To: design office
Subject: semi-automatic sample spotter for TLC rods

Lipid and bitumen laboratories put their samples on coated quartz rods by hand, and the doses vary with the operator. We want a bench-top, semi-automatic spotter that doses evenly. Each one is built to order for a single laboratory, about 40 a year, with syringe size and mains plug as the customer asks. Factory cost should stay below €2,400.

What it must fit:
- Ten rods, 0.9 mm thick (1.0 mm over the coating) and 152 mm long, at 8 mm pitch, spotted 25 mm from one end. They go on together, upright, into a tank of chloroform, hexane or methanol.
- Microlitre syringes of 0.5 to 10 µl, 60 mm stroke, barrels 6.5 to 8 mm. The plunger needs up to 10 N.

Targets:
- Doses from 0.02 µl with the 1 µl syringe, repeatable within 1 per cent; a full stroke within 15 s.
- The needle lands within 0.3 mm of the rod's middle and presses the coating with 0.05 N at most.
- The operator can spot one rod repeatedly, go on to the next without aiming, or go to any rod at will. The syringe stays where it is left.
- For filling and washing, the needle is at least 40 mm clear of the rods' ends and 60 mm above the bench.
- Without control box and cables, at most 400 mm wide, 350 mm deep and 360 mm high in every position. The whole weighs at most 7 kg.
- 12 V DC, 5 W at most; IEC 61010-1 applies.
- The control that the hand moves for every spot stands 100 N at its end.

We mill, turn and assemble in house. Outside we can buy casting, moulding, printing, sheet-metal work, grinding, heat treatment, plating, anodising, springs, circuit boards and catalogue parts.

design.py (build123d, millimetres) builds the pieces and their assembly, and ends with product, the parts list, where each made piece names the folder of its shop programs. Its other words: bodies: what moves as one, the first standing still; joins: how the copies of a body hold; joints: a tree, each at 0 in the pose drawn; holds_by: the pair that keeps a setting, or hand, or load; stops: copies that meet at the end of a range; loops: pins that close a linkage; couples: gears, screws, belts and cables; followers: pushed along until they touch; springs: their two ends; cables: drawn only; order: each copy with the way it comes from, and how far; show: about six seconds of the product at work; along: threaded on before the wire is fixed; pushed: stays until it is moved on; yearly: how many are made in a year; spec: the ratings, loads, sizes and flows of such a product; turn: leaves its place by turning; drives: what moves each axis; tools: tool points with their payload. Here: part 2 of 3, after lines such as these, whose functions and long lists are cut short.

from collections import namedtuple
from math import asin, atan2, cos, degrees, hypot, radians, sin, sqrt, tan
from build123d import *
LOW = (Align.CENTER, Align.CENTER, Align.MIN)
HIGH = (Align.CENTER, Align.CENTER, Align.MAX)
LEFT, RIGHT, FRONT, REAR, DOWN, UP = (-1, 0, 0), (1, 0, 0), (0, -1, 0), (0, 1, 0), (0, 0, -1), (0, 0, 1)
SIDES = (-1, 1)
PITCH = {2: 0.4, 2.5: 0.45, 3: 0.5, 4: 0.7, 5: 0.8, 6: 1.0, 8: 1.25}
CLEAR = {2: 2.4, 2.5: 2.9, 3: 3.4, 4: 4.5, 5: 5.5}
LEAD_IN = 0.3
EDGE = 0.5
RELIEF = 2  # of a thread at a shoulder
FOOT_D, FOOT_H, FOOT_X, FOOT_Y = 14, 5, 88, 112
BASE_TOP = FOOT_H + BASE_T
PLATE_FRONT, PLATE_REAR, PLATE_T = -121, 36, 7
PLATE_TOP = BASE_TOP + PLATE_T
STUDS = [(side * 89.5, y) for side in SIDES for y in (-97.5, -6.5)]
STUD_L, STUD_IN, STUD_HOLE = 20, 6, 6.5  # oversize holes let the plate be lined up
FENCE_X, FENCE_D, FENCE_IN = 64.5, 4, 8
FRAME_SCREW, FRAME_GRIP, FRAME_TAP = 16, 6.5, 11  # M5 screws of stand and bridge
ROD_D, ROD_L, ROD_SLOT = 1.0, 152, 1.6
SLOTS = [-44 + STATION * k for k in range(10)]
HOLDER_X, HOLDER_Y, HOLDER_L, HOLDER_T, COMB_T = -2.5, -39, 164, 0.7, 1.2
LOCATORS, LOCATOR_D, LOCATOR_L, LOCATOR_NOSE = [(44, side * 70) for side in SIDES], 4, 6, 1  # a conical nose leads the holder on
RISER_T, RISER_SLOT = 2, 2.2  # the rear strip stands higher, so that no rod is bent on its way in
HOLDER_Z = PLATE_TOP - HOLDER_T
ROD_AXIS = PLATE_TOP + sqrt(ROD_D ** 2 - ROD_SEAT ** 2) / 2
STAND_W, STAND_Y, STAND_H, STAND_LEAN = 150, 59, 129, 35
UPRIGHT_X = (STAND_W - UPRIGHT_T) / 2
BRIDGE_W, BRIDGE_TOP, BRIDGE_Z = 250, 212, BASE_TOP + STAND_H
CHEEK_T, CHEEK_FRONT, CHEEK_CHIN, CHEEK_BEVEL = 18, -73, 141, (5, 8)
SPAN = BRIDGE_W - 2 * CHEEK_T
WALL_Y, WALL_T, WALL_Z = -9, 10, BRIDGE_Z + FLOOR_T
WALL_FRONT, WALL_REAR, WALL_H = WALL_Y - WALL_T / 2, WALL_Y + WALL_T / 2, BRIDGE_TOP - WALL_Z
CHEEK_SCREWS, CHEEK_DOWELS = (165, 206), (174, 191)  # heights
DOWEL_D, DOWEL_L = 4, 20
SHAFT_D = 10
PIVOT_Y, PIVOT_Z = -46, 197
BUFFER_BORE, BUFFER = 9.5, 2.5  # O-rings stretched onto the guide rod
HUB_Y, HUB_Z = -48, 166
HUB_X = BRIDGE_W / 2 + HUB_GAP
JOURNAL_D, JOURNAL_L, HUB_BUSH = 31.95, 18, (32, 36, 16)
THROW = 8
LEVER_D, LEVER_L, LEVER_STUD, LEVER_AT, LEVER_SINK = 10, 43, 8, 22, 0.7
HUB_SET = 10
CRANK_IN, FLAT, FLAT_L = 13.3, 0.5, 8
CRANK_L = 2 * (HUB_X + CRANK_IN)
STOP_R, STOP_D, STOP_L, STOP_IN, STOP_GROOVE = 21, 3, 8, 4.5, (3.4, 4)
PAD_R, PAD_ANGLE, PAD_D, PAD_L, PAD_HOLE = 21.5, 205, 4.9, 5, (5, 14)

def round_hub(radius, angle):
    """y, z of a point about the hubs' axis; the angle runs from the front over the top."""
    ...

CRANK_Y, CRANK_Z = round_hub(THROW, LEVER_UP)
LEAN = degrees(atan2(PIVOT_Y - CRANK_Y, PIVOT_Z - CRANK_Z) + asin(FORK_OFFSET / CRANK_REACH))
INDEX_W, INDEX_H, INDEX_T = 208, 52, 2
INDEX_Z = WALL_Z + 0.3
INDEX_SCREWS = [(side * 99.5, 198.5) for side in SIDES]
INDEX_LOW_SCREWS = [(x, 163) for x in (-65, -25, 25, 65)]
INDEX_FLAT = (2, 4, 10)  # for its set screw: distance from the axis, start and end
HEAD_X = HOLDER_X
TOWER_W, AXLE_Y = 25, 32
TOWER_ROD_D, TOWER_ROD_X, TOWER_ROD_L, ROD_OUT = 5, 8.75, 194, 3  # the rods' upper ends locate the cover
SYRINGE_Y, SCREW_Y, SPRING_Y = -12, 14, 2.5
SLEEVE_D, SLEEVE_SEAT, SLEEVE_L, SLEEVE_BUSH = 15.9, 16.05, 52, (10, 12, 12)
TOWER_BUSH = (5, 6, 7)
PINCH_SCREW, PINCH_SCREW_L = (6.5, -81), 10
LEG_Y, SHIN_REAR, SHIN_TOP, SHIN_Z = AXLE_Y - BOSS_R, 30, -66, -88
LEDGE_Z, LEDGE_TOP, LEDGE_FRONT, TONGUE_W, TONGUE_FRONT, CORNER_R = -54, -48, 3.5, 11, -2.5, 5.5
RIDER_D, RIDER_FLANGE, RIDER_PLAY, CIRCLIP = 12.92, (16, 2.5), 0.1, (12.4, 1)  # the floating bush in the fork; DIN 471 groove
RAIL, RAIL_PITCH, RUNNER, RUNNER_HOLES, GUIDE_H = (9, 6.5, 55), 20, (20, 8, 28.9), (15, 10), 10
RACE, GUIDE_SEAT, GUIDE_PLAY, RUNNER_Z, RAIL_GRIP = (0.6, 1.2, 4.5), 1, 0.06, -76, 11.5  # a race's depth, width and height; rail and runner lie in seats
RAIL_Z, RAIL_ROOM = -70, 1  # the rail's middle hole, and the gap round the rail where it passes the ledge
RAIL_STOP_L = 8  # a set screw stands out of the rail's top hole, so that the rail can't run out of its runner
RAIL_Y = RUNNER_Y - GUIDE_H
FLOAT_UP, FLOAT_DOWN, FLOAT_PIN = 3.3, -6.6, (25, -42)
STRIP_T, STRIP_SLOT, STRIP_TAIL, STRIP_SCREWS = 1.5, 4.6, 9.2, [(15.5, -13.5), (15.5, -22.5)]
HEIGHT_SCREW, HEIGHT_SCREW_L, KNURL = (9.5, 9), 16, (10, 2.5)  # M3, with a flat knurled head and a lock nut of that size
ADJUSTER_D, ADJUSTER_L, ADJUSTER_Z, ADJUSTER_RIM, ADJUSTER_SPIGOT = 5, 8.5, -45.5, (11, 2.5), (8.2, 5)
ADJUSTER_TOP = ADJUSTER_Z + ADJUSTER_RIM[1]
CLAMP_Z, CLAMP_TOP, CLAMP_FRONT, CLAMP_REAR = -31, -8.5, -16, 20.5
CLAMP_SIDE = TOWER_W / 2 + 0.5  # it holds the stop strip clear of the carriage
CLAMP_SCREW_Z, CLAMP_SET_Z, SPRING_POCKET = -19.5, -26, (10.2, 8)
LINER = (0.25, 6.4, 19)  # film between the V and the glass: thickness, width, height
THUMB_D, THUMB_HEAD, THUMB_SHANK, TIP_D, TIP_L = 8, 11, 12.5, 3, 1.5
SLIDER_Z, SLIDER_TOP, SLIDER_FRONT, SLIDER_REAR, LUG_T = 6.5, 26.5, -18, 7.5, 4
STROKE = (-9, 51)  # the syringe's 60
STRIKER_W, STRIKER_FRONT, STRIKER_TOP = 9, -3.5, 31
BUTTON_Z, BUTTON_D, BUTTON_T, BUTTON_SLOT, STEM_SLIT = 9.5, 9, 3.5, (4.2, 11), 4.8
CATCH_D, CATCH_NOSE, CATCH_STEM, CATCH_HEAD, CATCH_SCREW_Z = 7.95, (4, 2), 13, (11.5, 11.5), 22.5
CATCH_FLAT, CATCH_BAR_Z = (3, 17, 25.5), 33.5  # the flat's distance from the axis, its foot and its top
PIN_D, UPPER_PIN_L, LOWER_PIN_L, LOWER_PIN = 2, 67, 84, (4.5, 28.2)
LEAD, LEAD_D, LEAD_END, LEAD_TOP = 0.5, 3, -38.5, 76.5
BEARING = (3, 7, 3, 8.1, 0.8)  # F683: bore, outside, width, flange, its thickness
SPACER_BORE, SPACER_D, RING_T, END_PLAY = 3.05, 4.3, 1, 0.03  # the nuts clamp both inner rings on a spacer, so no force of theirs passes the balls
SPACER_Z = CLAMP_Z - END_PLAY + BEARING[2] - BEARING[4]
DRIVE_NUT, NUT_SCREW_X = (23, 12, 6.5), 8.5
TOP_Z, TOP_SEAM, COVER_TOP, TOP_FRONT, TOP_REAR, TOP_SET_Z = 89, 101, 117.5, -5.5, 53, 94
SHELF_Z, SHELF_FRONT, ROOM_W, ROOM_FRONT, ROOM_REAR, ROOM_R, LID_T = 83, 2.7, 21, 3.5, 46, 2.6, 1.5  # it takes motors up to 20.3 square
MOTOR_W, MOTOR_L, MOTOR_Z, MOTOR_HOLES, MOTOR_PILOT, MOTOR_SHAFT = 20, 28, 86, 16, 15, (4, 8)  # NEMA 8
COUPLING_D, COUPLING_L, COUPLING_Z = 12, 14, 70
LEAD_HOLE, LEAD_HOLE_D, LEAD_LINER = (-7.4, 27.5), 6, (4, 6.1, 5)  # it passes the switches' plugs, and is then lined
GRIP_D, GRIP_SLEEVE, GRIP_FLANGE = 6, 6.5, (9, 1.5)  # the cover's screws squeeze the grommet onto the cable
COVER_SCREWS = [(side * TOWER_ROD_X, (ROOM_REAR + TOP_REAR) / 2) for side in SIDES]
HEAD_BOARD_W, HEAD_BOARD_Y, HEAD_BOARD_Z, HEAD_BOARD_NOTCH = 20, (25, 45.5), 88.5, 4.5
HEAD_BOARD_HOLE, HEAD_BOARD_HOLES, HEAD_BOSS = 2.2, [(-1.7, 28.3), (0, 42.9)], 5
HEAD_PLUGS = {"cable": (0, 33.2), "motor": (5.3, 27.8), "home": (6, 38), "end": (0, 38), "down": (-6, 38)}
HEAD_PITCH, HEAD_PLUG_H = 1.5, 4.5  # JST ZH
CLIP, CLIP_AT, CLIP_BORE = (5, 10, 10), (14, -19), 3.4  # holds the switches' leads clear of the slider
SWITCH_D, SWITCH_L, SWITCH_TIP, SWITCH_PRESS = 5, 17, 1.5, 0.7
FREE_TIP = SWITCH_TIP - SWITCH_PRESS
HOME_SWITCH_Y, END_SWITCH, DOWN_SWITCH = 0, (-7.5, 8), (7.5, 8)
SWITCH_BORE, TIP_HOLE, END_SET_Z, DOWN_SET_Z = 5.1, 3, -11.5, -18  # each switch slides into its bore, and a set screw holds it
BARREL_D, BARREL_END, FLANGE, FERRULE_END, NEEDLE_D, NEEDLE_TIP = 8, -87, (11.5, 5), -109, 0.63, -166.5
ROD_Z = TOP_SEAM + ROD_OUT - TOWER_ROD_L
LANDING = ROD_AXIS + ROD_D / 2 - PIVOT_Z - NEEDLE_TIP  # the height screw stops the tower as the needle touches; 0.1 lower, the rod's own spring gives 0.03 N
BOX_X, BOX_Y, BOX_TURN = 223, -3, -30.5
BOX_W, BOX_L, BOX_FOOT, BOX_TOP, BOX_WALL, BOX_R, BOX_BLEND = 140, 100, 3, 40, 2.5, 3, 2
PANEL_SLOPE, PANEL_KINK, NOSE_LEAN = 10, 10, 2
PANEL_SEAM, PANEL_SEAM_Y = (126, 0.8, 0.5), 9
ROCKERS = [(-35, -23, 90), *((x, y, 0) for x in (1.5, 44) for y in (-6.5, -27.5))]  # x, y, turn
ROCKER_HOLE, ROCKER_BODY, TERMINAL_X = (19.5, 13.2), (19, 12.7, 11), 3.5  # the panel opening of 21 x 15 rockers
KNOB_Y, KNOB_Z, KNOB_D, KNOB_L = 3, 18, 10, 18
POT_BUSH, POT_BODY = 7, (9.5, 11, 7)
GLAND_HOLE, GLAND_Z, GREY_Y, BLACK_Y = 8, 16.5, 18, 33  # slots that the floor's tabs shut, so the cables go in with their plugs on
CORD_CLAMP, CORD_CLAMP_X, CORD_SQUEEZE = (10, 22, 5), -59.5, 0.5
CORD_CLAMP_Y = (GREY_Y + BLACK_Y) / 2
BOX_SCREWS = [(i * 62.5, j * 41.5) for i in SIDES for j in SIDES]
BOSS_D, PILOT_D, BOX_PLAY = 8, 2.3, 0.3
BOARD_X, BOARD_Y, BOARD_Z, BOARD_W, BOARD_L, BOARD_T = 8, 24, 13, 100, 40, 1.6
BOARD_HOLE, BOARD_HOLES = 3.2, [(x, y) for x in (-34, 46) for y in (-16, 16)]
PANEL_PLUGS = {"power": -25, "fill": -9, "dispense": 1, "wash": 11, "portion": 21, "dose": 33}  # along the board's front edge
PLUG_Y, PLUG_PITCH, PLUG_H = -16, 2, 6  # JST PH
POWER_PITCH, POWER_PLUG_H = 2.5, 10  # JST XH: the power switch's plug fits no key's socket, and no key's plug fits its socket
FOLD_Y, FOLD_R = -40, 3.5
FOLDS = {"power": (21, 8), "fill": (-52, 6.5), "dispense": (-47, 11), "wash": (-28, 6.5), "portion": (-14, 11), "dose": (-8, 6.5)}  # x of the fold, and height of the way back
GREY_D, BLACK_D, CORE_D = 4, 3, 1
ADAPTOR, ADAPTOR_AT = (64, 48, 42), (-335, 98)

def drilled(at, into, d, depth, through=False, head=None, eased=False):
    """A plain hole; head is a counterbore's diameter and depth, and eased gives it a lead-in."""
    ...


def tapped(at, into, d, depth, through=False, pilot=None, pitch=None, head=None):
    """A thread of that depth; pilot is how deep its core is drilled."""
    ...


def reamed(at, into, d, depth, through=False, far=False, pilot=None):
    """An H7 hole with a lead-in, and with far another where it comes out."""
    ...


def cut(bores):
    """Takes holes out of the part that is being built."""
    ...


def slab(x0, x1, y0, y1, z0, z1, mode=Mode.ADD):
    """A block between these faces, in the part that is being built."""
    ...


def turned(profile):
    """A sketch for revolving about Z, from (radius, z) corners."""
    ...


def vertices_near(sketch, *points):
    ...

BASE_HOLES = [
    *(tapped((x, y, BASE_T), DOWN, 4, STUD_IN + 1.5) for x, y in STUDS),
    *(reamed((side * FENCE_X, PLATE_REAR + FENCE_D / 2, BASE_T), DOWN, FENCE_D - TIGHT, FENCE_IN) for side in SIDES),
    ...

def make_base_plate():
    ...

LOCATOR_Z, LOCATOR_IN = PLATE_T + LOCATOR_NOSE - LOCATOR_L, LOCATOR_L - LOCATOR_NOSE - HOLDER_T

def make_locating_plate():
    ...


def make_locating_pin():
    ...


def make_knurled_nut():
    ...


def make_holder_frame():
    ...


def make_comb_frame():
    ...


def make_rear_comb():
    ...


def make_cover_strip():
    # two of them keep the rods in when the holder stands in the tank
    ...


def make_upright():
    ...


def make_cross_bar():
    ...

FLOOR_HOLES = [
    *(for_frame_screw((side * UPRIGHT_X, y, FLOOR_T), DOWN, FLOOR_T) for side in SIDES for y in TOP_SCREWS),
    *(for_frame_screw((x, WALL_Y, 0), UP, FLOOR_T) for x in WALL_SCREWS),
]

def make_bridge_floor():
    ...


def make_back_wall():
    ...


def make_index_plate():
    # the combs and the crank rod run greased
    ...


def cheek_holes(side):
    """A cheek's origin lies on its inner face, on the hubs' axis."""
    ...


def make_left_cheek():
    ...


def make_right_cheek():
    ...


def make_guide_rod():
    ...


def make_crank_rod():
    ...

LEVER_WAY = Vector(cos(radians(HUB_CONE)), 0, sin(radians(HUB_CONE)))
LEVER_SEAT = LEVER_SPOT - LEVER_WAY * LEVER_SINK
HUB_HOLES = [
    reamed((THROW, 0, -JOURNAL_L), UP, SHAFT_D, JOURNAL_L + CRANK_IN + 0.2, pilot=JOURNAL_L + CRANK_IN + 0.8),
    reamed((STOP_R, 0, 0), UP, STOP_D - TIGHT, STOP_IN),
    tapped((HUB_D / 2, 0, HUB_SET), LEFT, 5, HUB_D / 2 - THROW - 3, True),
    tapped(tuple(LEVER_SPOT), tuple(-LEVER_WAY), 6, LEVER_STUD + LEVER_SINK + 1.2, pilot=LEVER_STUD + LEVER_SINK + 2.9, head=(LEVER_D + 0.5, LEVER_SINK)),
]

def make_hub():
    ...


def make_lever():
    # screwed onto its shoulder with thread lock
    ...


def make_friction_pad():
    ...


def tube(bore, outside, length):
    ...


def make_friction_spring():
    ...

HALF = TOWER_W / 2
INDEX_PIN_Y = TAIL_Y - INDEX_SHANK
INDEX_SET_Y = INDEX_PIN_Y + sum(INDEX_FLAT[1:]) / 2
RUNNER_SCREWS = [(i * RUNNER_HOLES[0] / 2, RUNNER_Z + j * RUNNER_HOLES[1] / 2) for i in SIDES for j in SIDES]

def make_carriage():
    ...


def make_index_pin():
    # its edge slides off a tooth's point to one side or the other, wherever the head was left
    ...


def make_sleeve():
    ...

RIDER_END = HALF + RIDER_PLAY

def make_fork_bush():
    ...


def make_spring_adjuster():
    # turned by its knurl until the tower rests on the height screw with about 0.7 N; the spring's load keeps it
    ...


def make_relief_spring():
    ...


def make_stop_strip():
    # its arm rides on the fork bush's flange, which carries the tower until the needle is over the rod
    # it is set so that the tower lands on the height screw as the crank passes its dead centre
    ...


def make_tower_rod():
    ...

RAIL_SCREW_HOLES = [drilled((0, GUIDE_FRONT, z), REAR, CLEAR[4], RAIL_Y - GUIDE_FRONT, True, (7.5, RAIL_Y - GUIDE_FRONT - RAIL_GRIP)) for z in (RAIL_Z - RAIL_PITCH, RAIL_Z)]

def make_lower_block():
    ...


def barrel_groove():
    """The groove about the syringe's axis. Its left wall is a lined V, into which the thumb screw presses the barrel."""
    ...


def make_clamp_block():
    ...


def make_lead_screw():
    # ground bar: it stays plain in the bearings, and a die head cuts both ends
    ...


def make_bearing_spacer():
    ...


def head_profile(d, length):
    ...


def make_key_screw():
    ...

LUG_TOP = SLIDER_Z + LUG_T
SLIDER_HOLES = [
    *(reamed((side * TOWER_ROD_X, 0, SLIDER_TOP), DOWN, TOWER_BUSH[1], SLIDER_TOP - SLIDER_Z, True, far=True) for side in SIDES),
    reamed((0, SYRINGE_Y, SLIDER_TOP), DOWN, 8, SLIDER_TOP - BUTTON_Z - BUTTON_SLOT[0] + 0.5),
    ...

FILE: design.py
def make_slider():
    with BuildPart() as part:
        slab(-HALF, HALF, SLIDER_FRONT, SLIDER_REAR, SLIDER_Z, SLIDER_TOP)
        # the lug for the drive nut and the striker of the home switch
        slab(-HALF, HALF, SLIDER_REAR, CLAMP_REAR, SLIDER_Z, LUG_TOP)
        slab(-STRIKER_W / 2, STRIKER_W / 2, STRIKER_FRONT, SLIDER_REAR, SLIDER_TOP, STRIKER_TOP)
        # the seat of the plunger's button, and the slit for its stem
        slab(-HALF, HALF, SLIDER_FRONT, SLIDER_FRONT + BUTTON_SLOT[1], BUTTON_Z, BUTTON_Z + BUTTON_SLOT[0], Mode.SUBTRACT)
        with BuildSketch(Plane.XY.offset(SLIDER_Z)):
            with Locations((0, SYRINGE_Y - 5)):
                SlotCenterToCenter(10, STEM_SLIT, rotation=90)
        extrude(amount=BUTTON_Z - SLIDER_Z, mode=Mode.SUBTRACT)
        cut(SLIDER_HOLES)
    return part.part


CATCH_Z = BUTTON_Z + BUTTON_T
CATCH_NECK = CATCH_NOSE[1] + CATCH_STEM
CATCH_PROFILE = [(0, 0), (CATCH_NOSE[0] / 2, 0), (CATCH_D / 2, CATCH_NOSE[1]), (CATCH_D / 2, CATCH_NECK), (CATCH_HEAD[0] / 2, CATCH_NECK),
                 (CATCH_HEAD[0] / 2, CATCH_NECK + CATCH_HEAD[1] - EDGE), (CATCH_HEAD[0] / 2 - EDGE, CATCH_NECK + CATCH_HEAD[1]), (0, CATCH_NECK + CATCH_HEAD[1])]
CATCH_HOLES = [drilled((-CATCH_HEAD[0] / 2, 0, CATCH_BAR_Z - CATCH_Z), RIGHT, PIN_D + 0.05, CATCH_HEAD[0], True)]


def make_plunger_catch():
    with BuildPart() as part:
        revolve(turned(CATCH_PROFILE), Axis.Z)
        slab(-CATCH_D, -CATCH_FLAT[0], -CATCH_D, CATCH_D, CATCH_FLAT[1] - CATCH_Z, CATCH_FLAT[2] - CATCH_Z, Mode.SUBTRACT)
        cut(CATCH_HOLES)
    return part.part


def make_upper_cross_pin():
    with BuildPart() as part:
        Cylinder(PIN_D / 2, UPPER_PIN_L)
    return part.part


def make_lower_cross_pin():
    with BuildPart() as part:
        Cylinder(PIN_D / 2, LOWER_PIN_L)
    return part.part


DRIVE_NUT_HOLES = [tapped((0, 0, DRIVE_NUT[2]), DOWN, LEAD_D, DRIVE_NUT[2], True), *(drilled((side * NUT_SCREW_X, 0, DRIVE_NUT[2]), DOWN, CLEAR[2], DRIVE_NUT[2], True) for side in SIDES)]


def make_drive_nut():
    with BuildPart() as part:
        with BuildSketch():
            RectangleRounded(*DRIVE_NUT[:2], 1)
        extrude(amount=DRIVE_NUT[2])
        cut(DRIVE_NUT_HOLES)
    return part.part


MOTOR_SCREWS = [(i * MOTOR_HOLES / 2, SCREW_Y + j * MOTOR_HOLES / 2) for i in SIDES for j in SIDES]
TOP_HOLES = [
    *(reamed((side * TOWER_ROD_X, 0, TOP_SEAM), DOWN, TOWER_ROD_D, TOP_SEAM - TOP_Z, True) for side in SIDES),
    drilled((0, HOME_SWITCH_Y, TOP_SEAM), DOWN, SWITCH_BORE, TOP_SEAM - TOP_Z, True, eased=True),
    *(drilled((x, y, SHELF_Z), UP, CLEAR[2], MOTOR_Z - SHELF_Z, True) for x, y in MOTOR_SCREWS),
    drilled((*LEAD_HOLE, SHELF_Z), UP, LEAD_HOLE_D, MOTOR_Z - SHELF_Z, True),
    *(tapped((x, TOP_FRONT, TOP_SET_Z), REAR, 3, -TOP_FRONT - 1.5, True) for x in (-TOWER_ROD_X, 0, TOWER_ROD_X)),
    *(tapped((x, y, SHELF_Z), UP, 2, HEAD_BOARD_Z - SHELF_Z, True) for x, y in HEAD_BOARD_HOLES),
    *(tapped((x, y, TOP_SEAM), DOWN, 2.5, 8) for x, y in COVER_SCREWS),
]


def motor_room():
    with BuildSketch() as room:
        with Locations((0, (ROOM_FRONT + ROOM_REAR) / 2)):
            RectangleRounded(ROOM_W, ROOM_REAR - ROOM_FRONT, ROOM_R)
    return room.sketch


def break_mouth(part, z):
    """The lead-in of the motor's room."""
    chamfer(part.faces().filter_by(Axis.Z).filter_by_position(Axis.Z, z, z)[0].inner_wires()[0].edges(), LEAD_IN)


def grommet_seat(z):
    """One half of the hole that the seam splits."""
    with Locations(Plane((0, TOP_REAR, z), z_dir=FRONT)):
        Cylinder(GRIP_D / 2, TOP_REAR - ROOM_REAR + 1, align=LOW, mode=Mode.SUBTRACT)


def make_top_block():
    room = Pos(0, 0, MOTOR_Z) * motor_room()
    x, y = HEAD_BOARD_HOLES[1]
    with BuildPart() as part:
        slab(-HALF, HALF, TOP_FRONT, TOP_REAR, TOP_Z, TOP_SEAM)
        slab(-HALF, HALF, SHELF_FRONT, TOP_REAR, SHELF_Z, TOP_Z)
        extrude(room, amount=TOP_SEAM - MOTOR_Z, mode=Mode.SUBTRACT)
        break_mouth(part, TOP_SEAM)
        # the head board's two bosses; the rear one runs into the wall
        with BuildSketch(Plane.XY.offset(MOTOR_Z)) as bosses:
            with Locations(HEAD_BOARD_HOLES):
                Circle(HEAD_BOSS / 2)
            with Locations((x, y)):
                Rectangle(HEAD_BOSS, ROOM_REAR - y, align=(Align.CENTER, Align.MIN))
            with Locations((x, ROOM_REAR)):
                Rectangle(ROOM_W, 1, align=(Align.CENTER, Align.MIN))
            fillet(vertices_near(bosses, *((x + side * HEAD_BOSS / 2, ROOM_REAR) for side in SIDES)), ROOM_R)
        extrude(amount=HEAD_BOARD_Z - MOTOR_Z)
        with Locations((0, SCREW_Y, SHELF_Z)):
            Cylinder(MOTOR_PILOT / 2 + 0.05, MOTOR_Z - SHELF_Z, align=LOW, mode=Mode.SUBTRACT)
        grommet_seat(TOP_SEAM)
        cut(TOP_HOLES)
    return part.part


COVER_H = COVER_TOP - TOP_SEAM
COVER_HOLES = [
    *(drilled((x, y, COVER_H), DOWN, CLEAR[2.5], COVER_H, True, (5, 3)) for x, y in COVER_SCREWS),
    *(reamed((side * TOWER_ROD_X, 0, 0), UP, TOWER_ROD_D + 0.1, ROD_OUT + 1) for side in SIDES),
]


def make_motor_cover():
    room = motor_room()
    with BuildPart() as part:
        slab(-HALF, HALF, TOP_FRONT, TOP_REAR, 0, COVER_H)
        with BuildSketch():
            add(room)
            # the way for the home switch's lead
            with Locations((0, ROOM_FRONT)):
                SlotCenterToCenter(2 * (ROOM_FRONT - HOME_SWITCH_Y), 2 * ROOM_R, rotation=90)
        extrude(amount=COVER_H - LID_T, mode=Mode.SUBTRACT)
        break_mouth(part, 0)
        grommet_seat(0)
        cut(COVER_HOLES)
    return part.part


def head_board_corners():
    """The rear corners clear those of the room, and the switches' leads come up through the notch."""
    x, (front, rear), notch, bevel = HEAD_BOARD_W / 2, HEAD_BOARD_Y, HEAD_BOARD_NOTCH, 1.5
    return [(x, front), (x, rear - bevel), (x - bevel, rear), (bevel - x, rear), (-x, rear - bevel), (-x, front + notch), (notch - bevel - x, front + notch),
            (notch - x, front + notch - bevel), (notch - x, front)]


def make_head_board():
    with BuildPart() as part:
        with BuildSketch():
            Polygon(*head_board_corners(), align=None)
            with Locations(HEAD_BOARD_HOLES):
                Circle(HEAD_BOARD_HOLE / 2, mode=Mode.SUBTRACT)
        extrude(amount=BOARD_T)
    return part.part


# ---------------------------------------------------------------- control box

def panel_z(y):
    return BOX_TOP - (PANEL_KINK - y) * tan(radians(PANEL_SLOPE))


def on_panel(x, y, turn=0):
    return Pos(x, y, panel_z(y)) * Rot(PANEL_SLOPE, 0, 0) * Rot(0, 0, turn)


def wedge(inset):
    """The box's body, or with an inset the room inside it."""
    front, rear, top = inset - BOX_L / 2, BOX_L / 2 - inset, BOX_TOP - inset
    with BuildPart() as part:
        with BuildSketch(Plane.YZ):
            Polygon((front, BOX_FOOT), (rear, BOX_FOOT), (rear, top), (PANEL_KINK, top), (front + NOSE_LEAN, panel_z(front + NOSE_LEAN) - inset), align=None)
        extrude(amount=BOX_W / 2 - inset, both=True)
        fillet([e for e in part.edges() if abs((e @ 1 - e @ 0).Z) > 15], BOX_R - inset)
        if not inset:
            fillet([e for e in part.edges() if e.bounding_box().min.Z > 20 and not (abs(e.center().Y - PANEL_KINK) < 0.1)], BOX_BLEND)
    return part.part


FLOOR_TOP = BOX_FOOT + BOX_WALL


def make_box_shell():
    outside, room, skin = wedge(0), wedge(BOX_WALL), wedge(BOX_WALL / 2)
    with BuildPart() as posts:
        with Locations([(x, y, FLOOR_TOP) for x, y in BOX_SCREWS]):
            Cylinder(BOSS_D / 2, BOX_TOP, align=LOW)
            Cylinder(PILOT_D / 2, 10, align=LOW, mode=Mode.SUBTRACT)
        with Locations([(x + (5 if x > 0 else -5), y, FLOOR_TOP) for x, y in BOX_SCREWS]):
            Box(4, 2, BOX_TOP, align=LOW)
        add(skin, mode=Mode.INTERSECT)
    with BuildPart() as part:
        add(outside)
        add(room, mode=Mode.SUBTRACT)
        add(posts.part)
        with Locations([on_panel(*r) for r in ROCKERS]):
            Box(*ROCKER_HOLE, 4 * BOX_WALL, mode=Mode.SUBTRACT)
        with Locations(on_panel(0, PANEL_SEAM_Y)):
            Box(*PANEL_SEAM[:2], 2 * PANEL_SEAM[2], mode=Mode.SUBTRACT)
        with BuildSketch(Plane.YZ.offset(-BOX_W / 2)):
            with Locations([(y, GLAND_Z / 2) for y in (GREY_Y, BLACK_Y)]):
                SlotCenterToCenter(GLAND_Z, GLAND_HOLE, rotation=90)
        extrude(amount=BOX_WALL, mode=Mode.SUBTRACT)
        cut([drilled((BOX_W / 2, KNOB_Y, KNOB_Z), LEFT, POT_BUSH + 0.3, BOX_WALL)])
    return part.part


def cord_grooves(z):
    """One half of the two ways in which the clamp squeezes the cables' jackets."""
    return [drilled((CORD_CLAMP_X - CORD_CLAMP[0] / 2, y, z), RIGHT, d - CORD_SQUEEZE, CORD_CLAMP[0]) for y, d in ((GREY_Y, GREY_D), (BLACK_Y, BLACK_D))]


def make_cord_clamp():
    with BuildPart() as part:
        with BuildSketch():
            with Locations((CORD_CLAMP_X, CORD_CLAMP_Y)):
                RectangleRounded(*CORD_CLAMP[:2], 1)
                Circle(CLEAR[3] / 2, mode=Mode.SUBTRACT)
        extrude(amount=CORD_CLAMP[2])
        cut(cord_grooves(0))
    return part.part


def make_box_floor():
    gap, level, tab = 2 * (BOX_WALL + BOX_PLAY), GLAND_Z - BOX_FOOT, GLAND_HOLE / 2 - BOX_PLAY
    with BuildPart() as part:
        with BuildSketch():
            RectangleRounded(BOX_W - gap, BOX_L - gap - 0.4, BOX_R - BOX_WALL)
            with Locations(BOX_SCREWS):
                Circle(CLEAR[3] / 2, mode=Mode.SUBTRACT)
        extrude(amount=BOX_WALL)
        with Locations([(BOARD_X + x, BOARD_Y + y, 1.5) for x, y in BOARD_HOLES]):
            Cylinder(BOSS_D / 2 - 0.5, BOARD_Z - BOX_FOOT - 1.5, align=LOW)
            Cylinder(PILOT_D / 2, BOARD_Z - BOX_FOOT - 1.5, align=LOW, mode=Mode.SUBTRACT)
        # the tabs under the grommets, and the cord clamp's saddle
        for y in (GREY_Y, BLACK_Y):
            slab(-BOX_W / 2, gap - BOX_W / 2, y - tab, y + tab, 0, BOX_WALL)
            slab(-BOX_W / 2, BOX_WALL - BOX_W / 2, y - tab, y + tab, 0, level - 2)
        with BuildSketch():
            with Locations((CORD_CLAMP_X, CORD_CLAMP_Y)):
                RectangleRounded(*CORD_CLAMP[:2], 1)
        extrude(amount=level)
        cut([*(drilled((-BOX_W / 2, y, level), RIGHT, GLAND_HOLE, BOX_WALL) for y in (GREY_Y, BLACK_Y)), *cord_grooves(level), drilled((CORD_CLAMP_X, CORD_CLAMP_Y, level), DOWN, PILOT_D, 10)])
    return part.part


def make_control_board():
    with BuildPart() as part:
        with BuildSketch():
            Rectangle(BOARD_W, BOARD_L)
            with Locations(BOARD_HOLES):
                Circle(BOARD_HOLE / 2, mode=Mode.SUBTRACT)
        extrude(amount=BOARD_T)
    return part.part


# ---------------------------------------------------------------- bought parts

def revolved(profile, socket=None):
    """A round part; socket is a hexagon's width, depth and the height of its mouth."""
    with BuildPart() as part:
        revolve(turned(profile), Axis.Z)
        if socket:
            with BuildSketch(Plane.XY.offset(socket[2])):
                RegularPolygon(socket[0] / 2, 6, major_radius=False)
            extrude(amount=-socket[1], mode=Mode.SUBTRACT)
    return part.part


def shank(d, length):
    return [(0, -length), (0.38 * d, -length), (d / 2, 0.12 * d - length), (d / 2, 0)]


def cap_screw(d, length):
    head, key = {2: (3.8, 1.5), 2.5: (4.5, 2), 3: (5.5, 2.5), 4: (7, 3), 5: (8.5, 4)}[d]
    return revolved([*shank(d, length), (head / 2, 0), (head / 2, 0.9 * d), (head / 2 - 0.08 * d, d), (0, d)], (key, 0.55 * d, d))


def button_screw(length):
    return revolved([*shank(3, length), (2.85, 0), (2.85, 0.25), (2.6, 0.66), (2, 1.25), (1.2, 1.65), (0, 1.65)], (2, 1, 1.65))


def set_screw(d, length):
    return revolved([*shank(d, length), (0, 0)], (d / 2, min(0.39 * length, d), 0))


def tapping_screw(length):
    return revolved([(0, -length), (0.3, -length), (1.45, 2.3 - length), (1.45, 0), (2.75, 0), (2.75, 1.4), (1.8, 2.4), (0, 2.4)])


def dowel(d, length):
    # at its nominal size, without the m6 oversize
    return revolved([(0, 0), (0.4 * d, 0), (d / 2, d / 10), (d / 2, length - d / 10), (0.4 * d, length), (0, length)])


def hex_nut(bore, flats, height):
    with BuildPart() as part:
        with BuildSketch():
            RegularPolygon(flats / 2, 6, major_radius=False)
            Circle(bore / 2, mode=Mode.SUBTRACT)
        extrude(amount=height)
    return part.part


def lock_nut():
    with BuildPart() as part:
        add(hex_nut(3, 5.5, 2.4))
        revolve(turned([(1.5, 2.4), (2.6, 2.4), (2.2, 4), (1.5, 4)]), Axis.Z)
    return part.part


def bush(size):
    # as pressed in: it is sold oversize for an H7 seat
    return tube(size[0] + 0.04, *size[1:])


def foot(d, height):
    return revolved([(0, -height), (0.42 * d, -height), (d / 2, 0), (0, 0)])


def o_ring(bore, cord):
    with BuildPart() as part:
        Torus((bore + cord) / 2, cord / 2)
    return part.part


def circlip():
    # without its lugs
    with BuildPart() as part:
        add(tube(CIRCLIP[0], RIDER_FLANGE[0], CIRCLIP[1]))
        slab(0, RIDER_FLANGE[0], -0.6, 0.6, 0, CIRCLIP[1], Mode.SUBTRACT)
    return part.part


def thumb_screw():
    r = TIP_D / 2
    return revolved([(0, -THUMB_SHANK), (r, -THUMB_SHANK), (r, TIP_L - THUMB_SHANK), (2, TIP_L + 0.4 - THUMB_SHANK), (2, 0), *head_profile(THUMB_D, THUMB_HEAD)])


def bearing_outer():
    _, outside, width, flange, lip = BEARING
    return revolved([(2.3, lip - width), (outside / 2, lip - width), (outside / 2, 0), (flange / 2, 0), (flange / 2, lip), (2.3, lip)])


def height_screw():
    return revolved([*shank(3, HEIGHT_SCREW_L), (KNURL[0] / 2, 0), (KNURL[0] / 2, KNURL[1]), (0, KNURL[1])])


def rail_section(play=0.0):
    """x runs across the rail, and y up from its foot."""
    with BuildSketch() as section:
        Rectangle(RAIL[0] + 2 * play, RAIL[1] + play, align=(Align.CENTER, Align.MIN))
        with Locations([(side * (RAIL[0] / 2 + play), RACE[2]) for side in SIDES]):
            Rectangle(2 * RACE[0], RACE[1] - 2 * play, mode=Mode.SUBTRACT)
    return section.sketch


RAIL_HOLES = [tapped((0, 0, z), REAR, 4, RAIL[1], True) for z in (-RAIL_PITCH, 0, RAIL_PITCH)]
RUNNER_THREADS = [tapped((x, GUIDE_H, z - RUNNER_Z), FRONT, 3, 3, pilot=3.5) for x, z in RUNNER_SCREWS]


def guide_rail():
    section = rail_section()
    with BuildPart() as part:
        extrude(section, amount=RAIL[2] / 2, both=True)
        cut(RAIL_HOLES)
    return part.part


def guide_runner():
    channel = rail_section(0.01)
    with BuildPart() as part:
        with Locations((0, GUIDE_H - RUNNER[1] / 2, 0)):
            Box(*RUNNER)
        extrude(channel, amount=RUNNER[2] / 2, both=True, mode=Mode.SUBTRACT)
        cut(RUNNER_THREADS)
    return part.part


def motor():
    with BuildPart() as part:
        with BuildSketch() as square:
            Rectangle(MOTOR_W, MOTOR_W)
            chamfer(square.vertices(), 1.8)
        extrude(amount=MOTOR_L)
        Cylinder(MOTOR_PILOT / 2, 1.5, align=HIGH)
        cut([drilled((0, 0, -1.5), UP, MOTOR_SHAFT[0] + 0.06, MOTOR_L - 2), *(drilled((x, y - SCREW_Y, 0), UP, 2, 3) for x, y in MOTOR_SCREWS)])
    return part.part


def motor_shaft():
    return revolved([(0, -MOTOR_SHAFT[1]), (MOTOR_SHAFT[0] / 2, -MOTOR_SHAFT[1]), (MOTOR_SHAFT[0] / 2, MOTOR_L - 4), (0, MOTOR_L - 4)])


def coupling():
    # without its slits and its two clamp screws
    return revolved([(LEAD_D / 2, 0), (COUPLING_D / 2, 0), (COUPLING_D / 2, COUPLING_L), (MOTOR_SHAFT[0] / 2, COUPLING_L), (MOTOR_SHAFT[0] / 2, COUPLING_L / 2), (LEAD_D / 2, COUPLING_L / 2)])


def limit_switch():
    # its set screw is tightened to 0.1 N m; the home and end switches stand out of their blocks, and are slid to their tripping points by hand
    return revolved([(0, -SWITCH_L), (SWITCH_D / 2, -SWITCH_L), (SWITCH_D / 2, 0), (1.03, 0), (1.03, -7), (0, -7)])


def switch_plunger():
    return revolved([(0, -5), (1, -5), (1, SWITCH_TIP - 0.4), (0.4, SWITCH_TIP), (0, SWITCH_TIP)])


def vee_liner():
    groove = barrel_groove()
    with BuildPart() as part:
        with BuildSketch():
            add(groove)
            offset(amount=-LINER[0], kind=Kind.INTERSECTION, mode=Mode.SUBTRACT)
            Rectangle(2 * BARREL_D, LINER[1], align=(Align.MAX, Align.CENTER), mode=Mode.INTERSECT)
        extrude(amount=LINER[2] / 2, both=True)
    return part.part


def syringe_barrel():
    r, top = BARREL_D / 2, CLAMP_TOP + FLANGE[1]
    return revolved([(0, BARREL_END), (r, BARREL_END), (r, CLAMP_TOP), (FLANGE[0] / 2, CLAMP_TOP), (FLANGE[0] / 2, top - 2), (r, top), (0.78, top), (0.78, BARREL_END + 8), (0, BARREL_END + 8)])


def syringe_needle():
    # the bore, the plunger wire in it and the PTFE seal are left out
    r = NEEDLE_D / 2
    return revolved([(0, NEEDLE_TIP), (r, NEEDLE_TIP), (r, FERRULE_END), (2.75, FERRULE_END), (2.75, FERRULE_END + 8), (3.8, FERRULE_END + 9), (3.8, BARREL_END - 8),
                     (3.15, BARREL_END - 7), (3.15, BARREL_END), (0, BARREL_END)])


def syringe_plunger():
    return revolved([(0, -62), (0.75, -62), (0.75, BUTTON_Z), (BUTTON_D / 2, BUTTON_Z), (BUTTON_D / 2, CATCH_Z), (0, CATCH_Z)])


def strain_relief(cable):
    r = GLAND_HOLE / 2
    return revolved([(cable / 2, -BOX_WALL - 2), (r - 0.3, -BOX_WALL - 2), (r + 0.4, -BOX_WALL - 0.4), (r + 0.4, -BOX_WALL - 0.1), (r, -BOX_WALL - 0.1), (r, 0), (r + 1, 0), (r + 1, 1.5), (r - 0.5, 3), (cable / 2, 3)])


def grip_sleeve():
    (rim, lip), r, wall = GRIP_FLANGE, GRIP_SLEEVE / 2, TOP_REAR - ROOM_REAR
    return revolved([(GREY_D / 2, -wall - lip), (rim / 2, -wall - lip), (rim / 2, -wall), (r, -wall), (r, 0), (rim / 2, 0), (rim / 2, lip), (r, 3 * lip), (GREY_D / 2, 3 * lip)])


def rocker():
    w, l, h = ROCKER_BODY
    with BuildPart() as part:
        Box(w, l, h, align=HIGH)
        with BuildSketch():
            RectangleRounded(21, 15, 1)
        extrude(amount=1.5)
        with BuildSketch(Plane.XZ):
            Polygon((-8, 1.5), (8, 1.5), (8, 3.5), (0, 2.2), (-8, 2), align=None)
        extrude(amount=5, both=True)
        # spring barbs and terminals
        with BuildSketch(Plane.XZ):
            Polygon((-w / 2, -8), (w / 2, -8), (w / 2 + 0.9, -BOX_WALL - 0.1), (-w / 2 - 0.9, -BOX_WALL - 0.1), align=None)
        extrude(amount=2, both=True)
        with Locations([(side * TERMINAL_X, 0, -h) for side in SIDES]):
            Box(0.8, 4.8, 5, align=HIGH)
    return part.part


def potentiometer():
    with BuildPart() as part:
        Box(*POT_BODY, align=HIGH)
        Cylinder(POT_BUSH / 2, 5, align=LOW)
        cut([drilled((0, 0, 5), DOWN, 6.05, 9)])
    return part.part


def potentiometer_shaft():
    with BuildPart() as part:
        with Locations((0, 0, -3.9)):
            Cylinder(3, 21.4, align=LOW)
        slab(1.5, 3, -3, 3, 9.5, 17.5, Mode.SUBTRACT)
    return part.part


def knob():
    with BuildPart() as part:
        revolve(turned([(3, 0), (KNOB_D / 2, 0), (KNOB_D / 2 - 0.5, KNOB_L - 1), (KNOB_D / 2 - 1.2, KNOB_L), (0, KNOB_L), (0, 12), (3, 12)]), Axis.Z)
        slab(1.5, 3.2, -2.7, 2.7, 5, 12)
    return part.part


def wire_clip():
    # shut round its wires
    with BuildPart() as part:
        Box(*CLIP)
        Cylinder(CLIP_BORE / 2, CLIP[2], mode=Mode.SUBTRACT)
    return part.part


def adaptor():
    w, l, h = ADAPTOR
    with BuildPart() as part:
        Box(w, l, h, align=LOW)
        fillet(part.edges(), 4)
        # Europlug, CEE 7/16
        with Locations(Plane((-w / 2, 0, h / 2), x_dir=REAR, z_dir=LEFT)):
            Box(35, 13.7, 18, align=LOW)
            with Locations([(side * 9.5, 0, 18) for side in SIDES]):
                Cylinder(2, 19, align=LOW)
    return part.part


# ---------------------------------------------------------------- places

def facing(at, way):
    """The place of a round part whose +z points that way."""
    return Plane(at, z_dir=way).location


def at_hub(side):
    """z runs outward along the hubs' axis, x toward the lever."""
    return Plane((side * HUB_X, HUB_Y, HUB_Z), x_dir=(0, CRANK_Y - HUB_Y, CRANK_Z - HUB_Z), z_dir=(side, 0, 0)).location


def seated(holes):
    """The places of the screws in counterbored holes."""
    return [facing(Vector(b.at) + Vector(b.into) * b.head[1], -Vector(b.into)) for b in holes if b.head]


TOWER = Pos(HEAD_X, PIVOT_Y, PIVOT_Z) * Rot(-LEAN, 0, 0) * Pos(0, -AXLE_Y, 0)
BOX = Pos(BOX_X, BOX_Y, 0) * Rot(0, 0, BOX_TURN)
BASE, FLOOR, COVER = Pos(0, 0, FOOT_H), Pos(0, 0, BRIDGE_Z), TOWER * Pos(0, 0, TOP_SEAM)
CHEEKS = {side: Pos(side * SPAN / 2, HUB_Y, HUB_Z) for side in SIDES}
RIDER = facing((HEAD_X - RIDER_PLAY + 0.01, CRANK_Y, CRANK_Z), LEFT)  # the carriage pushes it along by its flange
SPINDLE = TOWER * Pos(0, SCREW_Y, 0)
SYRINGE = TOWER * Pos(0, SYRINGE_Y, 0)
SWITCHES = [
    TOWER * facing((0, HOME_SWITCH_Y, STRIKER_TOP + STROKE[1] + FREE_TIP), DOWN),
    TOWER * facing((*END_SWITCH, SLIDER_Z + STROKE[0] - FREE_TIP), UP),
    TOWER * facing((*DOWN_SWITCH, CLAMP_Z + FREE_TIP), DOWN),
]
SWITCH_SCREWS = [facing((0, TOP_FRONT, TOP_SET_Z), FRONT), facing((-CLAMP_SIDE, END_SWITCH[1], END_SET_Z), LEFT), facing((CLAMP_SIDE, DOWN_SWITCH[1], DOWN_SET_Z), RIGHT)]
BEARINGS = [SPINDLE * Pos(0, 0, CLAMP_TOP), SPINDLE * facing((0, 0, CLAMP_Z - END_PLAY), DOWN)]
POT = BOX * facing((BOX_W / 2 - BOX_WALL, KNOB_Y, KNOB_Z), RIGHT)
THUMBS = (CLAMP_SCREW_Z, CATCH_SCREW_Z)
PAD_AT = round_hub(PAD_R, PAD_ANGLE)
CLIP_X = -CLAMP_SIDE - CLIP[0] / 2
HOLDER, ROOF_Z = Pos(HOLDER_X, HOLDER_Y, 0), PLATE_TOP + COMB_T

if __name__ == "__main__":
    frame_screw, index_screw, dowel_pin = cap_screw(5, FRAME_SCREW), button_screw(6), dowel(DOWEL_D, DOWEL_L)
    assembly = Compound(children=[
        BASE * make_base_plate(),  # Base plate-1
        *[Pos(i * FOOT_X, j * FOOT_Y, FOOT_H) * p for p in [foot(FOOT_D, FOOT_H)] for i in SIDES for j in SIDES],  # Foot
        *[Pos(x, y, BASE_TOP - STUD_IN + STUD_L) * p for p in [set_screw(4, STUD_L)] for x, y in STUDS],  # Stud, thread lock
        *[Pos(side * FENCE_X, PLATE_REAR + FENCE_D / 2, BASE_TOP - FENCE_IN) * dowel_pin for side in SIDES],  # Fence pin
        Pos(0, 0, BASE_TOP) * make_locating_plate(),  # Locating plate-1
        *[Pos(x, y, PLATE_TOP) * p for p in [make_knurled_nut()] for x, y in STUDS],  # Knurled nut
        *[HOLDER * Pos(x, y, BASE_TOP + LOCATOR_Z) * p for p in [make_locating_pin()] for x, y in LOCATORS],  # Locating pin
        HOLDER * Pos(0, 0, HOLDER_Z) * make_holder_frame(),  # Holder frame-1
        HOLDER * Pos(0, 0, PLATE_TOP) * make_comb_frame(),  # Comb frame-1
        HOLDER * Pos(0, 0, ROOF_Z) * make_rear_comb(),  # Rear comb-1
        *[HOLDER * at * p for p in [make_cover_strip()] for at in (Pos(0, 0, ROOF_Z + HOLDER_T) * Rot(180, 0, 0), Pos(0, 0, ROOF_Z + RISER_T))],  # Cover strip
        *[facing((HOLDER_X + x, HOLDER_Y, ROD_AXIS), REAR) * p for p in [Cylinder(ROD_D / 2, ROD_L)] for x in SLOTS[2:]],  # Chromarod
        *[Pos(side * UPRIGHT_X, STAND_Y, BASE_TOP) * p for p in [make_upright()] for side in SIDES],  # Upright
        Pos(0, STAND_Y, BASE_TOP) * make_cross_bar(),  # Cross bar-1
        FLOOR * make_bridge_floor(),  # Bridge floor-1
        Pos(0, WALL_Y, WALL_Z) * make_back_wall(),  # Back wall-1
        Pos(0, WALL_FRONT, INDEX_Z) * Rot(90, 0, 0) * make_index_plate(),  # Index plate-1
        *[facing((x, WALL_FRONT - INDEX_T, z), FRONT) * index_screw for x, z in INDEX_SCREWS],  # Button screw
        *[facing((x, WALL_FRONT - INDEX_T, z), FRONT) * index_screw for x, z in INDEX_LOW_SCREWS],  # Black button screw
        CHEEKS[-1] * make_left_cheek(),  # Left cheek-1
        CHEEKS[1] * make_right_cheek(),  # Right cheek-1
        *[BASE * at * frame_screw for at in seated(BASE_HOLES)],  # Frame screw

        *[FLOOR * at * frame_screw for at in seated(FLOOR_HOLES)],  # Frame screw
        *[CHEEKS[side] * at * frame_screw for side in SIDES for at in seated(cheek_holes(side))],  # Frame screw
        *[facing((side * SPAN / 2 - DOWEL_L / 2 - side * 0.5, WALL_Y, z), RIGHT) * dowel_pin for side in SIDES for z in CHEEK_DOWELS],  # Cheek dowel
        facing((-BRIDGE_W / 2, PIVOT_Y, PIVOT_Z), RIGHT) * make_guide_rod(),  # Guide rod-1
        *[Pos(side * (SPAN + CHEEK_T) / 2, PIVOT_Y, PIVOT_Z + SHAFT_D / 2 + 10) * p for p in [set_screw(5, 10)] for side in SIDES],  # Rod set screw
        *[facing((side * (SPAN - BUFFER) / 2, PIVOT_Y, PIVOT_Z), RIGHT) * p for p in [o_ring(BUFFER_BORE, BUFFER)] for side in SIDES],  # Buffer ring
        *[facing((side * (SPAN / 2 + 1), HUB_Y, HUB_Z), (side, 0, 0)) * p for p in [bush(HUB_BUSH)] for side in SIDES],  # Hub bush
        *[facing((side * (BRIDGE_W / 2 - PAD_HOLE[1]), *PAD_AT), (side, 0, 0)) * p for p in [make_friction_spring()] for side in SIDES],  # Friction spring
        *[facing((side * (HUB_X - PAD_L), *PAD_AT), (side, 0, 0)) * p for p in [make_friction_pad()] for side in SIDES],  # Friction pad
        at_hub(1) * Pos(THROW, 0, CRANK_IN - CRANK_L) * make_crank_rod(),  # Crank rod-1
        *[at_hub(side) * p for p in [make_hub()] for side in SIDES],  # Hub
        *[at_hub(side) * facing(LEVER_SEAT, LEVER_WAY) * p for p in [make_lever()] for side in SIDES],  # Lever
        *[at_hub(side) * facing((THROW + SHAFT_D / 2 - FLAT + 12, 0, HUB_SET), RIGHT) * p for p in [set_screw(5, 12)] for side in SIDES],  # Hub set screw, thread lock
        *[at_hub(side) * Pos(STOP_R, 0, STOP_IN - STOP_L) * p for p in [dowel(STOP_D, STOP_L)] for side in SIDES],  # Stop pin
        TOWER * make_carriage(),  # Carriage-1
        TOWER * facing((0, AXLE_Y, 0), RIGHT) * make_sleeve(),  # Sleeve-1
        *[TOWER * facing((side * (SLEEVE_L / 2 - 0.5), AXLE_Y, 0), (-side, 0, 0)) * p for p in [bush(SLEEVE_BUSH)] for side in SIDES],  # Sleeve bush
        RIDER * make_fork_bush(),  # Fork bush-1
        RIDER * Pos(0, 0, RIDER_END) * circlip(),  # Circlip-1
        TOWER * Plane((0, INDEX_PIN_Y, 0), x_dir=RIGHT, z_dir=REAR).location * make_index_pin(),  # Index pin-1
        TOWER * facing((INDEX_FLAT[0] + 10, INDEX_SET_Y, 0), RIGHT) * set_screw(3, 10),  # Index set screw, thread lock-1
        TOWER * facing((HALF - 7, *FLOAT_PIN), RIGHT) * dowel(DOWEL_D, 10),  # Float pin-1
        TOWER * Pos(0, RAIL_Y, RUNNER_Z) * guide_runner(),  # Guide runner-1
        *[TOWER * facing((x, SHIN_REAR, z), REAR) * p for p in [cap_screw(3, 10)] for x, z in RUNNER_SCREWS],  # Runner screw
        TOWER * Pos(*HEIGHT_SCREW, CLAMP_Z + LANDING - KNURL[1]) * height_screw(),  # Height screw-1
        TOWER * Pos(*HEIGHT_SCREW, LEDGE_TOP) * tube(3, *KNURL),  # Height lock nut-1
        TOWER * Pos(0, SPRING_Y, ADJUSTER_Z) * make_spring_adjuster(),  # Spring adjuster-1
        TOWER * Pos(0, SPRING_Y, ADJUSTER_TOP) * make_relief_spring(),  # Relief spring-1
        *[TOWER * Pos(side * TOWER_ROD_X, 0, ROD_Z) * p for p in [make_tower_rod()] for side in SIDES],  # Tower rod
        TOWER * make_lower_block(),  # Lower block-1
        TOWER * facing((HALF, *PINCH_SCREW), RIGHT) * button_screw(PINCH_SCREW_L),  # Pinch screw-1
        TOWER * Pos(0, RAIL_Y, RAIL_Z) * guide_rail(),  # Guide rail-1
        TOWER * facing((0, RAIL_Y, RAIL_Z + RAIL_PITCH), FRONT) * set_screw(4, RAIL_STOP_L),  # Rail stop screw, thread lock-1
        *[TOWER * at * p for p in [cap_screw(4, 16)] for at in seated(RAIL_SCREW_HOLES)],  # Rail screw
        TOWER * make_clamp_block(),  # Clamp block-1
        SYRINGE * Pos(0, 0, CLAMP_SCREW_Z) * vee_liner(),  # Barrel liner-1
        *[TOWER * facing((side * TOWER_ROD_X, -TOWER_ROD_D / 2 - 12, CLAMP_SET_Z), FRONT) * p for p in [set_screw(3, 12)] for side in SIDES],  # Clamp set screw
        TOWER * Plane.YZ.offset(CLAMP_SIDE).location * make_stop_strip(),  # Stop strip-1
        *[TOWER * facing((CLAMP_SIDE + STRIP_T, y, z), RIGHT) * index_screw for y, z in STRIP_SCREWS],  # Button screw
        *[TOWER * facing((BARREL_D / 2 + THUMB_SHANK, SYRINGE_Y, z), RIGHT) * p for p in [thumb_screw()] for z in THUMBS],  # Thumb screw
        *[at * p for p in [bearing_outer()] for at in BEARINGS],  # Bearing outer ring
        *[at * Pos(0, 0, BEARING[4] - BEARING[2]) * p for p in [tube(BEARING[0], SPACER_D, BEARING[2])] for at in BEARINGS],  # Bearing inner ring
        SPINDLE * make_lead_screw(),  # Lead screw-1
        SPINDLE * Pos(0, 0, SPACER_Z) * make_bearing_spacer(),  # Bearing spacer-1
        *[at * Pos(0, 0, BEARING[4]) * p for p in [tube(SPACER_BORE, SPACER_D, RING_T)] for at in BEARINGS],  # Spacer ring
        BEARINGS[0] * Pos(0, 0, BEARING[4] + RING_T) * hex_nut(LEAD_D, 5.5, 1.5),  # Collar nut, thread lock-1
        BEARINGS[1] * Pos(0, 0, BEARING[4] + RING_T) * lock_nut(),  # Lock nut-1
        TOWER * make_slider(),  # Slider-1
        *[TOWER * Pos(side * TOWER_ROD_X, 0, z) * p for p in [bush(TOWER_BUSH)] for z in (SLIDER_Z + 0.5, SLIDER_TOP - 7.5) for side in SIDES],  # Tower bush
        SPINDLE * Pos(0, 0, LUG_TOP) * make_drive_nut(),  # Drive nut-1
        *[SPINDLE * Pos(side * NUT_SCREW_X, 0, LUG_TOP + DRIVE_NUT[2]) * p for p in [cap_screw(2, 10)] for side in SIDES],  # Nut screw, thread lock
        SYRINGE * Pos(0, 0, CATCH_Z) * make_plunger_catch(),  # Plunger catch-1
        TOWER * facing((-HALF, SYRINGE_Y, CATCH_SCREW_Z), LEFT) * make_key_screw(),  # Key screw-1
        TOWER * facing((0, SYRINGE_Y, CATCH_BAR_Z), RIGHT) * make_upper_cross_pin(),  # Upper cross pin-1
        TOWER * facing((0, *LOWER_PIN), RIGHT) * make_lower_cross_pin(),  # Lower cross pin-1
        TOWER * make_top_block(),  # Top block-1
        *[TOWER * facing((side * TOWER_ROD_X, -TOWER_ROD_D / 2 - 3, TOP_SET_Z), FRONT) * p for p in [set_screw(3, 3)] for side in SIDES],  # Top set screw
        SPINDLE * Pos(0, 0, MOTOR_Z) * motor(),  # Stepper motor-1
        SPINDLE * Pos(0, 0, MOTOR_Z) * motor_shaft(),  # Stepper rotor-1
        *[TOWER * facing((x, y, SHELF_Z), DOWN) * p for p in [cap_screw(2, 5)] for x, y in MOTOR_SCREWS],  # Motor screw, thread lock
        SPINDLE * Pos(0, 0, COUPLING_Z) * coupling(),  # Coupling-1
        TOWER * Pos(0, 0, HEAD_BOARD_Z) * make_head_board(),  # Head board-1
        *[TOWER * Pos(x, y, HEAD_BOARD_Z + BOARD_T) * p for p in [cap_screw(2, 6)] for x, y in HEAD_BOARD_HOLES],  # Board screw
        TOWER * Pos(*LEAD_HOLE, SHELF_Z - 1) * tube(*LEAD_LINER),  # Lead grommet-1
        COVER * make_motor_cover(),  # Motor cover-1
        *[COVER * at * p for p in [cap_screw(2.5, 20)] for at in seated(COVER_HOLES)],  # Cover screw
        *[at * p for p in [limit_switch()] for at in SWITCHES],  # Limit switch
        *[at * p for p in [switch_plunger()] for at in SWITCHES],  # Switch plunger
        *[TOWER * at * p for p in [set_screw(3, 3)] for at in SWITCH_SCREWS],  # Switch set screw, thread lock
        TOWER * Pos(CLIP_X, *CLIP_AT) * wire_clip(),  # Wire clip-1
        SYRINGE * syringe_barrel(),  # Syringe barrel-1
        SYRINGE * syringe_needle(),  # Syringe needle-1
        SYRINGE * syringe_plunger(),  # Syringe plunger-1
        TOWER * facing((0, TOP_REAR, TOP_SEAM), REAR) * grip_sleeve(),  # Head grommet-1
        BOX * facing((-BOX_W / 2, GREY_Y, GLAND_Z), LEFT) * strain_relief(GREY_D),  # Cable grommet-1
        BOX * facing((-BOX_W / 2, BLACK_Y, GLAND_Z), LEFT) * strain_relief(BLACK_D),  # Supply grommet-1
        BOX * make_box_shell(),  # Box shell-1
        BOX * Pos(0, 0, BOX_FOOT) * make_box_floor(),  # Box floor-1
        *[BOX * facing((x, y, BOX_FOOT), DOWN) * p for p in [tapping_screw(9.5)] for x, y in BOX_SCREWS],  # Box screw
        *[BOX * Pos(i * 52, j * 40, BOX_FOOT) * p for p in [foot(10, BOX_FOOT)] for i in SIDES for j in SIDES],  # Box foot
        BOX * Pos(BOARD_X, BOARD_Y, BOARD_Z) * make_control_board(),  # Control board-1
        *[BOX * Pos(BOARD_X + x, BOARD_Y + y, BOARD_Z + BOARD_T) * p for p in [tapping_screw(9.5)] for x, y in BOARD_HOLES],  # Box screw
        BOX * Pos(0, 0, GLAND_Z) * make_cord_clamp(),  # Cord clamp-1
        BOX * Pos(CORD_CLAMP_X, CORD_CLAMP_Y, GLAND_Z + CORD_CLAMP[2]) * tapping_screw(13),  # Cord clamp screw-1
        BOX * on_panel(*ROCKERS[0]) * rocker(),  # Power switch-1
        *[BOX * on_panel(*r) * p for p in [rocker()] for r in ROCKERS[1:]],  # Key switch
        POT * potentiometer(),  # Potentiometer-1
        POT * potentiometer_shaft(),  # Potentiometer shaft-1
        POT * Pos(0, 0, BOX_WALL) * hex_nut(POT_BUSH, 10, 2),  # Potentiometer nut-1
        POT * Pos(0, 0, 5.5) * knob(),  # Dose knob-1
        Pos(*ADAPTOR_AT, 0) * adaptor(),  # Mains adaptor-1
    ])


# ---------------------------------------------------------------- product

def copies(name, first, last=None):
    return [f"{name}-{k}" for k in (range(first, last + 1) if last else range(1, first + 1))]


def point(place, *xyz):
    return [round(v, 3) for v in (place * Pos(*xyz)).position]


def way(place, *xyz):
    return [round(v, 5) for v in (place * Pos(*xyz)).position - place.position]


def thread(male, d, start, end, pitch=None):
    return {"male": male, "d": d, "pitch": pitch or PITCH[d], "from": list(start), "to": list(end)}


def threads_of(holes):
    return [thread(False, b.d, b.at, Vector(b.at) + Vector(b.into) * b.depth, b.pitch) for b in holes if b.kind == "tap"]


def made(name, material, finish, threads=None):
    return {name: {"folder": name.lower().replace(" ", "_"), "material": material, "finish": finish, **({"threads": threads} if threads else {})}}


def bought(name, material, finish, grams, **more):
    return {"bought": name, "material": material, "finish": finish, "grams": grams, **more}


def put(names, direction, travel, place=Location()):
    return {"put": [names] if isinstance(names, str) else names, "from": way(place, *direction), "travel": travel}


ALU, BLACK, STAINLESS, SHAFT, POM = "aluminium 6061-T6", "#1c1d21 anodised aluminium", "stainless steel 303", "hardened shaft steel", "acetal (POM)"
SPRING_WIRE = "stainless spring steel 301"
STEPPER = "NEMA 8 hybrid stepper motor 20 x 20 x 28, 200 steps, 0.2 A, 24 ohm, 0.016 N m"
MICROSWITCH = "microswitch in a plain barrel 5 x 17, plunger type, 0.3 N, 24 V 20 mA"
MICROSYRINGE = "microlitre syringe 1 ul, plunger in needle, barrel 8 mm, stroke 60 mm"
FLANGED_BEARING = "flanged ball bearing F683ZZ 3 x 7 x 3"
BALL_GUIDE = "miniature linear ball guide size 9 (MGN9C), stainless, without seals or play, rail 55 tapped M4"
DOSE_POT = "potentiometer 10k linear, 9 mm, M7 bush, 6 mm shaft"
AXIS = way(TOWER, *UP)
PLUG_Z = BOARD_Z + BOARD_T
HEAD_PLUG_Z = HEAD_BOARD_Z + BOARD_T + HEAD_PLUG_H
HEAD_JACKET, BOX_JACKET = ROOM_REAR - GRIP_FLANGE[1] - 1, CORD_CLAMP_X + CORD_CLAMP[0] / 2 + 1


def in_head(body, xyz, direction=None):
    return [body, point(TOWER, *xyz), *([way(TOWER, *direction)] if direction else [])]


def in_box(xyz, direction=None):
    return ["frame", point(BOX, *xyz), *([way(BOX, *direction)] if direction else [])]


def lying(*points):
    return [["frame", list(p)] for p in points]


def panel_core(start, plug, pin, colour):
    """One core from a terminal in the box to a pin of its plug, counted from the plug's middle: out to its fold, back over the floor, and up in front of the board."""
    x, y, (fold_x, z) = BOARD_X + PANEL_PLUGS[plug], BOARD_Y + PLUG_Y, FOLDS[plug]
    out, up, rise = Vector(fold_x - x, FOLD_Y - y).normalized(), Vector(0, 0, FOLD_R), y - 2 * FOLD_R
    pitch, height = (POWER_PITCH, POWER_PLUG_H) if plug == "power" else (PLUG_PITCH, PLUG_H)
    fold, x, top = Vector(fold_x, FOLD_Y, z) + Vector(UP).cross(out) * pitch * pin, x + pitch * pin, PLUG_Z + height
    route = [(start.position, ((fold - start.position).normalized() + FRONT).normalized()), (fold + 2 * up, out), (fold + up + out * FOLD_R, DOWN), (fold, -out), ((x, rise - FOLD_R, z), REAR),
             ((x, rise, z + FOLD_R), UP), ((x, rise, top + 1), UP), ((x, y - FOLD_R, top + 1 + FOLD_R), REAR), ((x, y, top), DOWN)]
    return {"d": CORE_D, "finish": f"{colour} plastic", "through": [in_box(*stop) for stop in route]}


def head_cores(*route):
    """Two cores side by side; a stop of the route is a point in the tower and perhaps a direction."""
    return [{"d": CORE_D, "finish": "black plastic", "through": [in_head("tower", (x + side * HEAD_PITCH / 2, y, z), *heading) for (x, y, z), *heading in route]} for side in SIDES]


def onto_plug(name, dx=0):
    x, y = HEAD_PLUGS[name]
    return (x + dx, y, HEAD_PLUG_Z), DOWN


def up_the_tower(side):
    """From under the wire clip, behind the slider and up through the top block's floor."""
    x, y, dy = *LEAD_HOLE, side * CORE_D / 2
    return [*(((CLIP_X, CLIP_AT[0] + dy, CLIP_AT[1] + end * (CLIP[2] / 2 + 1)), UP) for end in SIDES), ((CLIP_X, 19 + dy, 6),), ((-13, 24 + dy, 22),), ((-10, 26 + dy, 45),),
            ((x, y + dy, SHELF_Z - 3), UP), ((x, y + dy, MOTOR_Z), UP), ((x - 0.4, y + dy, HEAD_PLUG_Z + 4), UP)]


def fanned(count):
    """The cores of a cable where they leave its jacket, and the place of each in its plug, counted from the middle."""
    return [(k - (count - 1) / 2, (k - (count - 1) / 2) * CORE_D / 3, CORE_D / 2 * (-1) ** k) for k in range(count)]


product = {
    "name": "TLC sample spotting gantry",
    "yearly": 40,
    "pieces": {
        **made("Base plate", ALU, BLACK),
        **made("Locating plate", ALU, BLACK),
        **made("Locating pin", STAINLESS, "stainless steel"),
        **made("Knurled nut", "brass C360", "#b9a88c nickel"),
        **made("Holder frame", "stainless steel 304", "#77787a stainless steel"),
        **made("Comb frame", "stainless steel 304", "stainless steel"),
        **made("Rear comb", "stainless steel 304", "stainless steel"),
        **made("Cover strip", "stainless steel 304", "stainless steel"),
        **made("Upright", ALU, BLACK),
        **made("Cross bar", ALU, BLACK),
        **made("Bridge floor", ALU, BLACK),
        **made("Back wall", ALU, BLACK),
        **made("Index plate", "wear steel 450 HB", "blackened steel"),
        **made("Index pin", "tool steel O1", "steel"),
        **made("Left cheek", ALU, BLACK),
        **made("Right cheek", ALU, BLACK),
        **made("Guide rod", SHAFT, "chrome"),
        **made("Crank rod", SHAFT, "chrome"),
        **made("Hub", ALU, BLACK, threads_of(HUB_HOLES)),
        **made("Lever", STAINLESS, "stainless steel", [thread(True, 6, (0, 0, -RELIEF), (0, 0, -LEVER_STUD))]),
        **made("Friction pad", POM, "white plastic"),
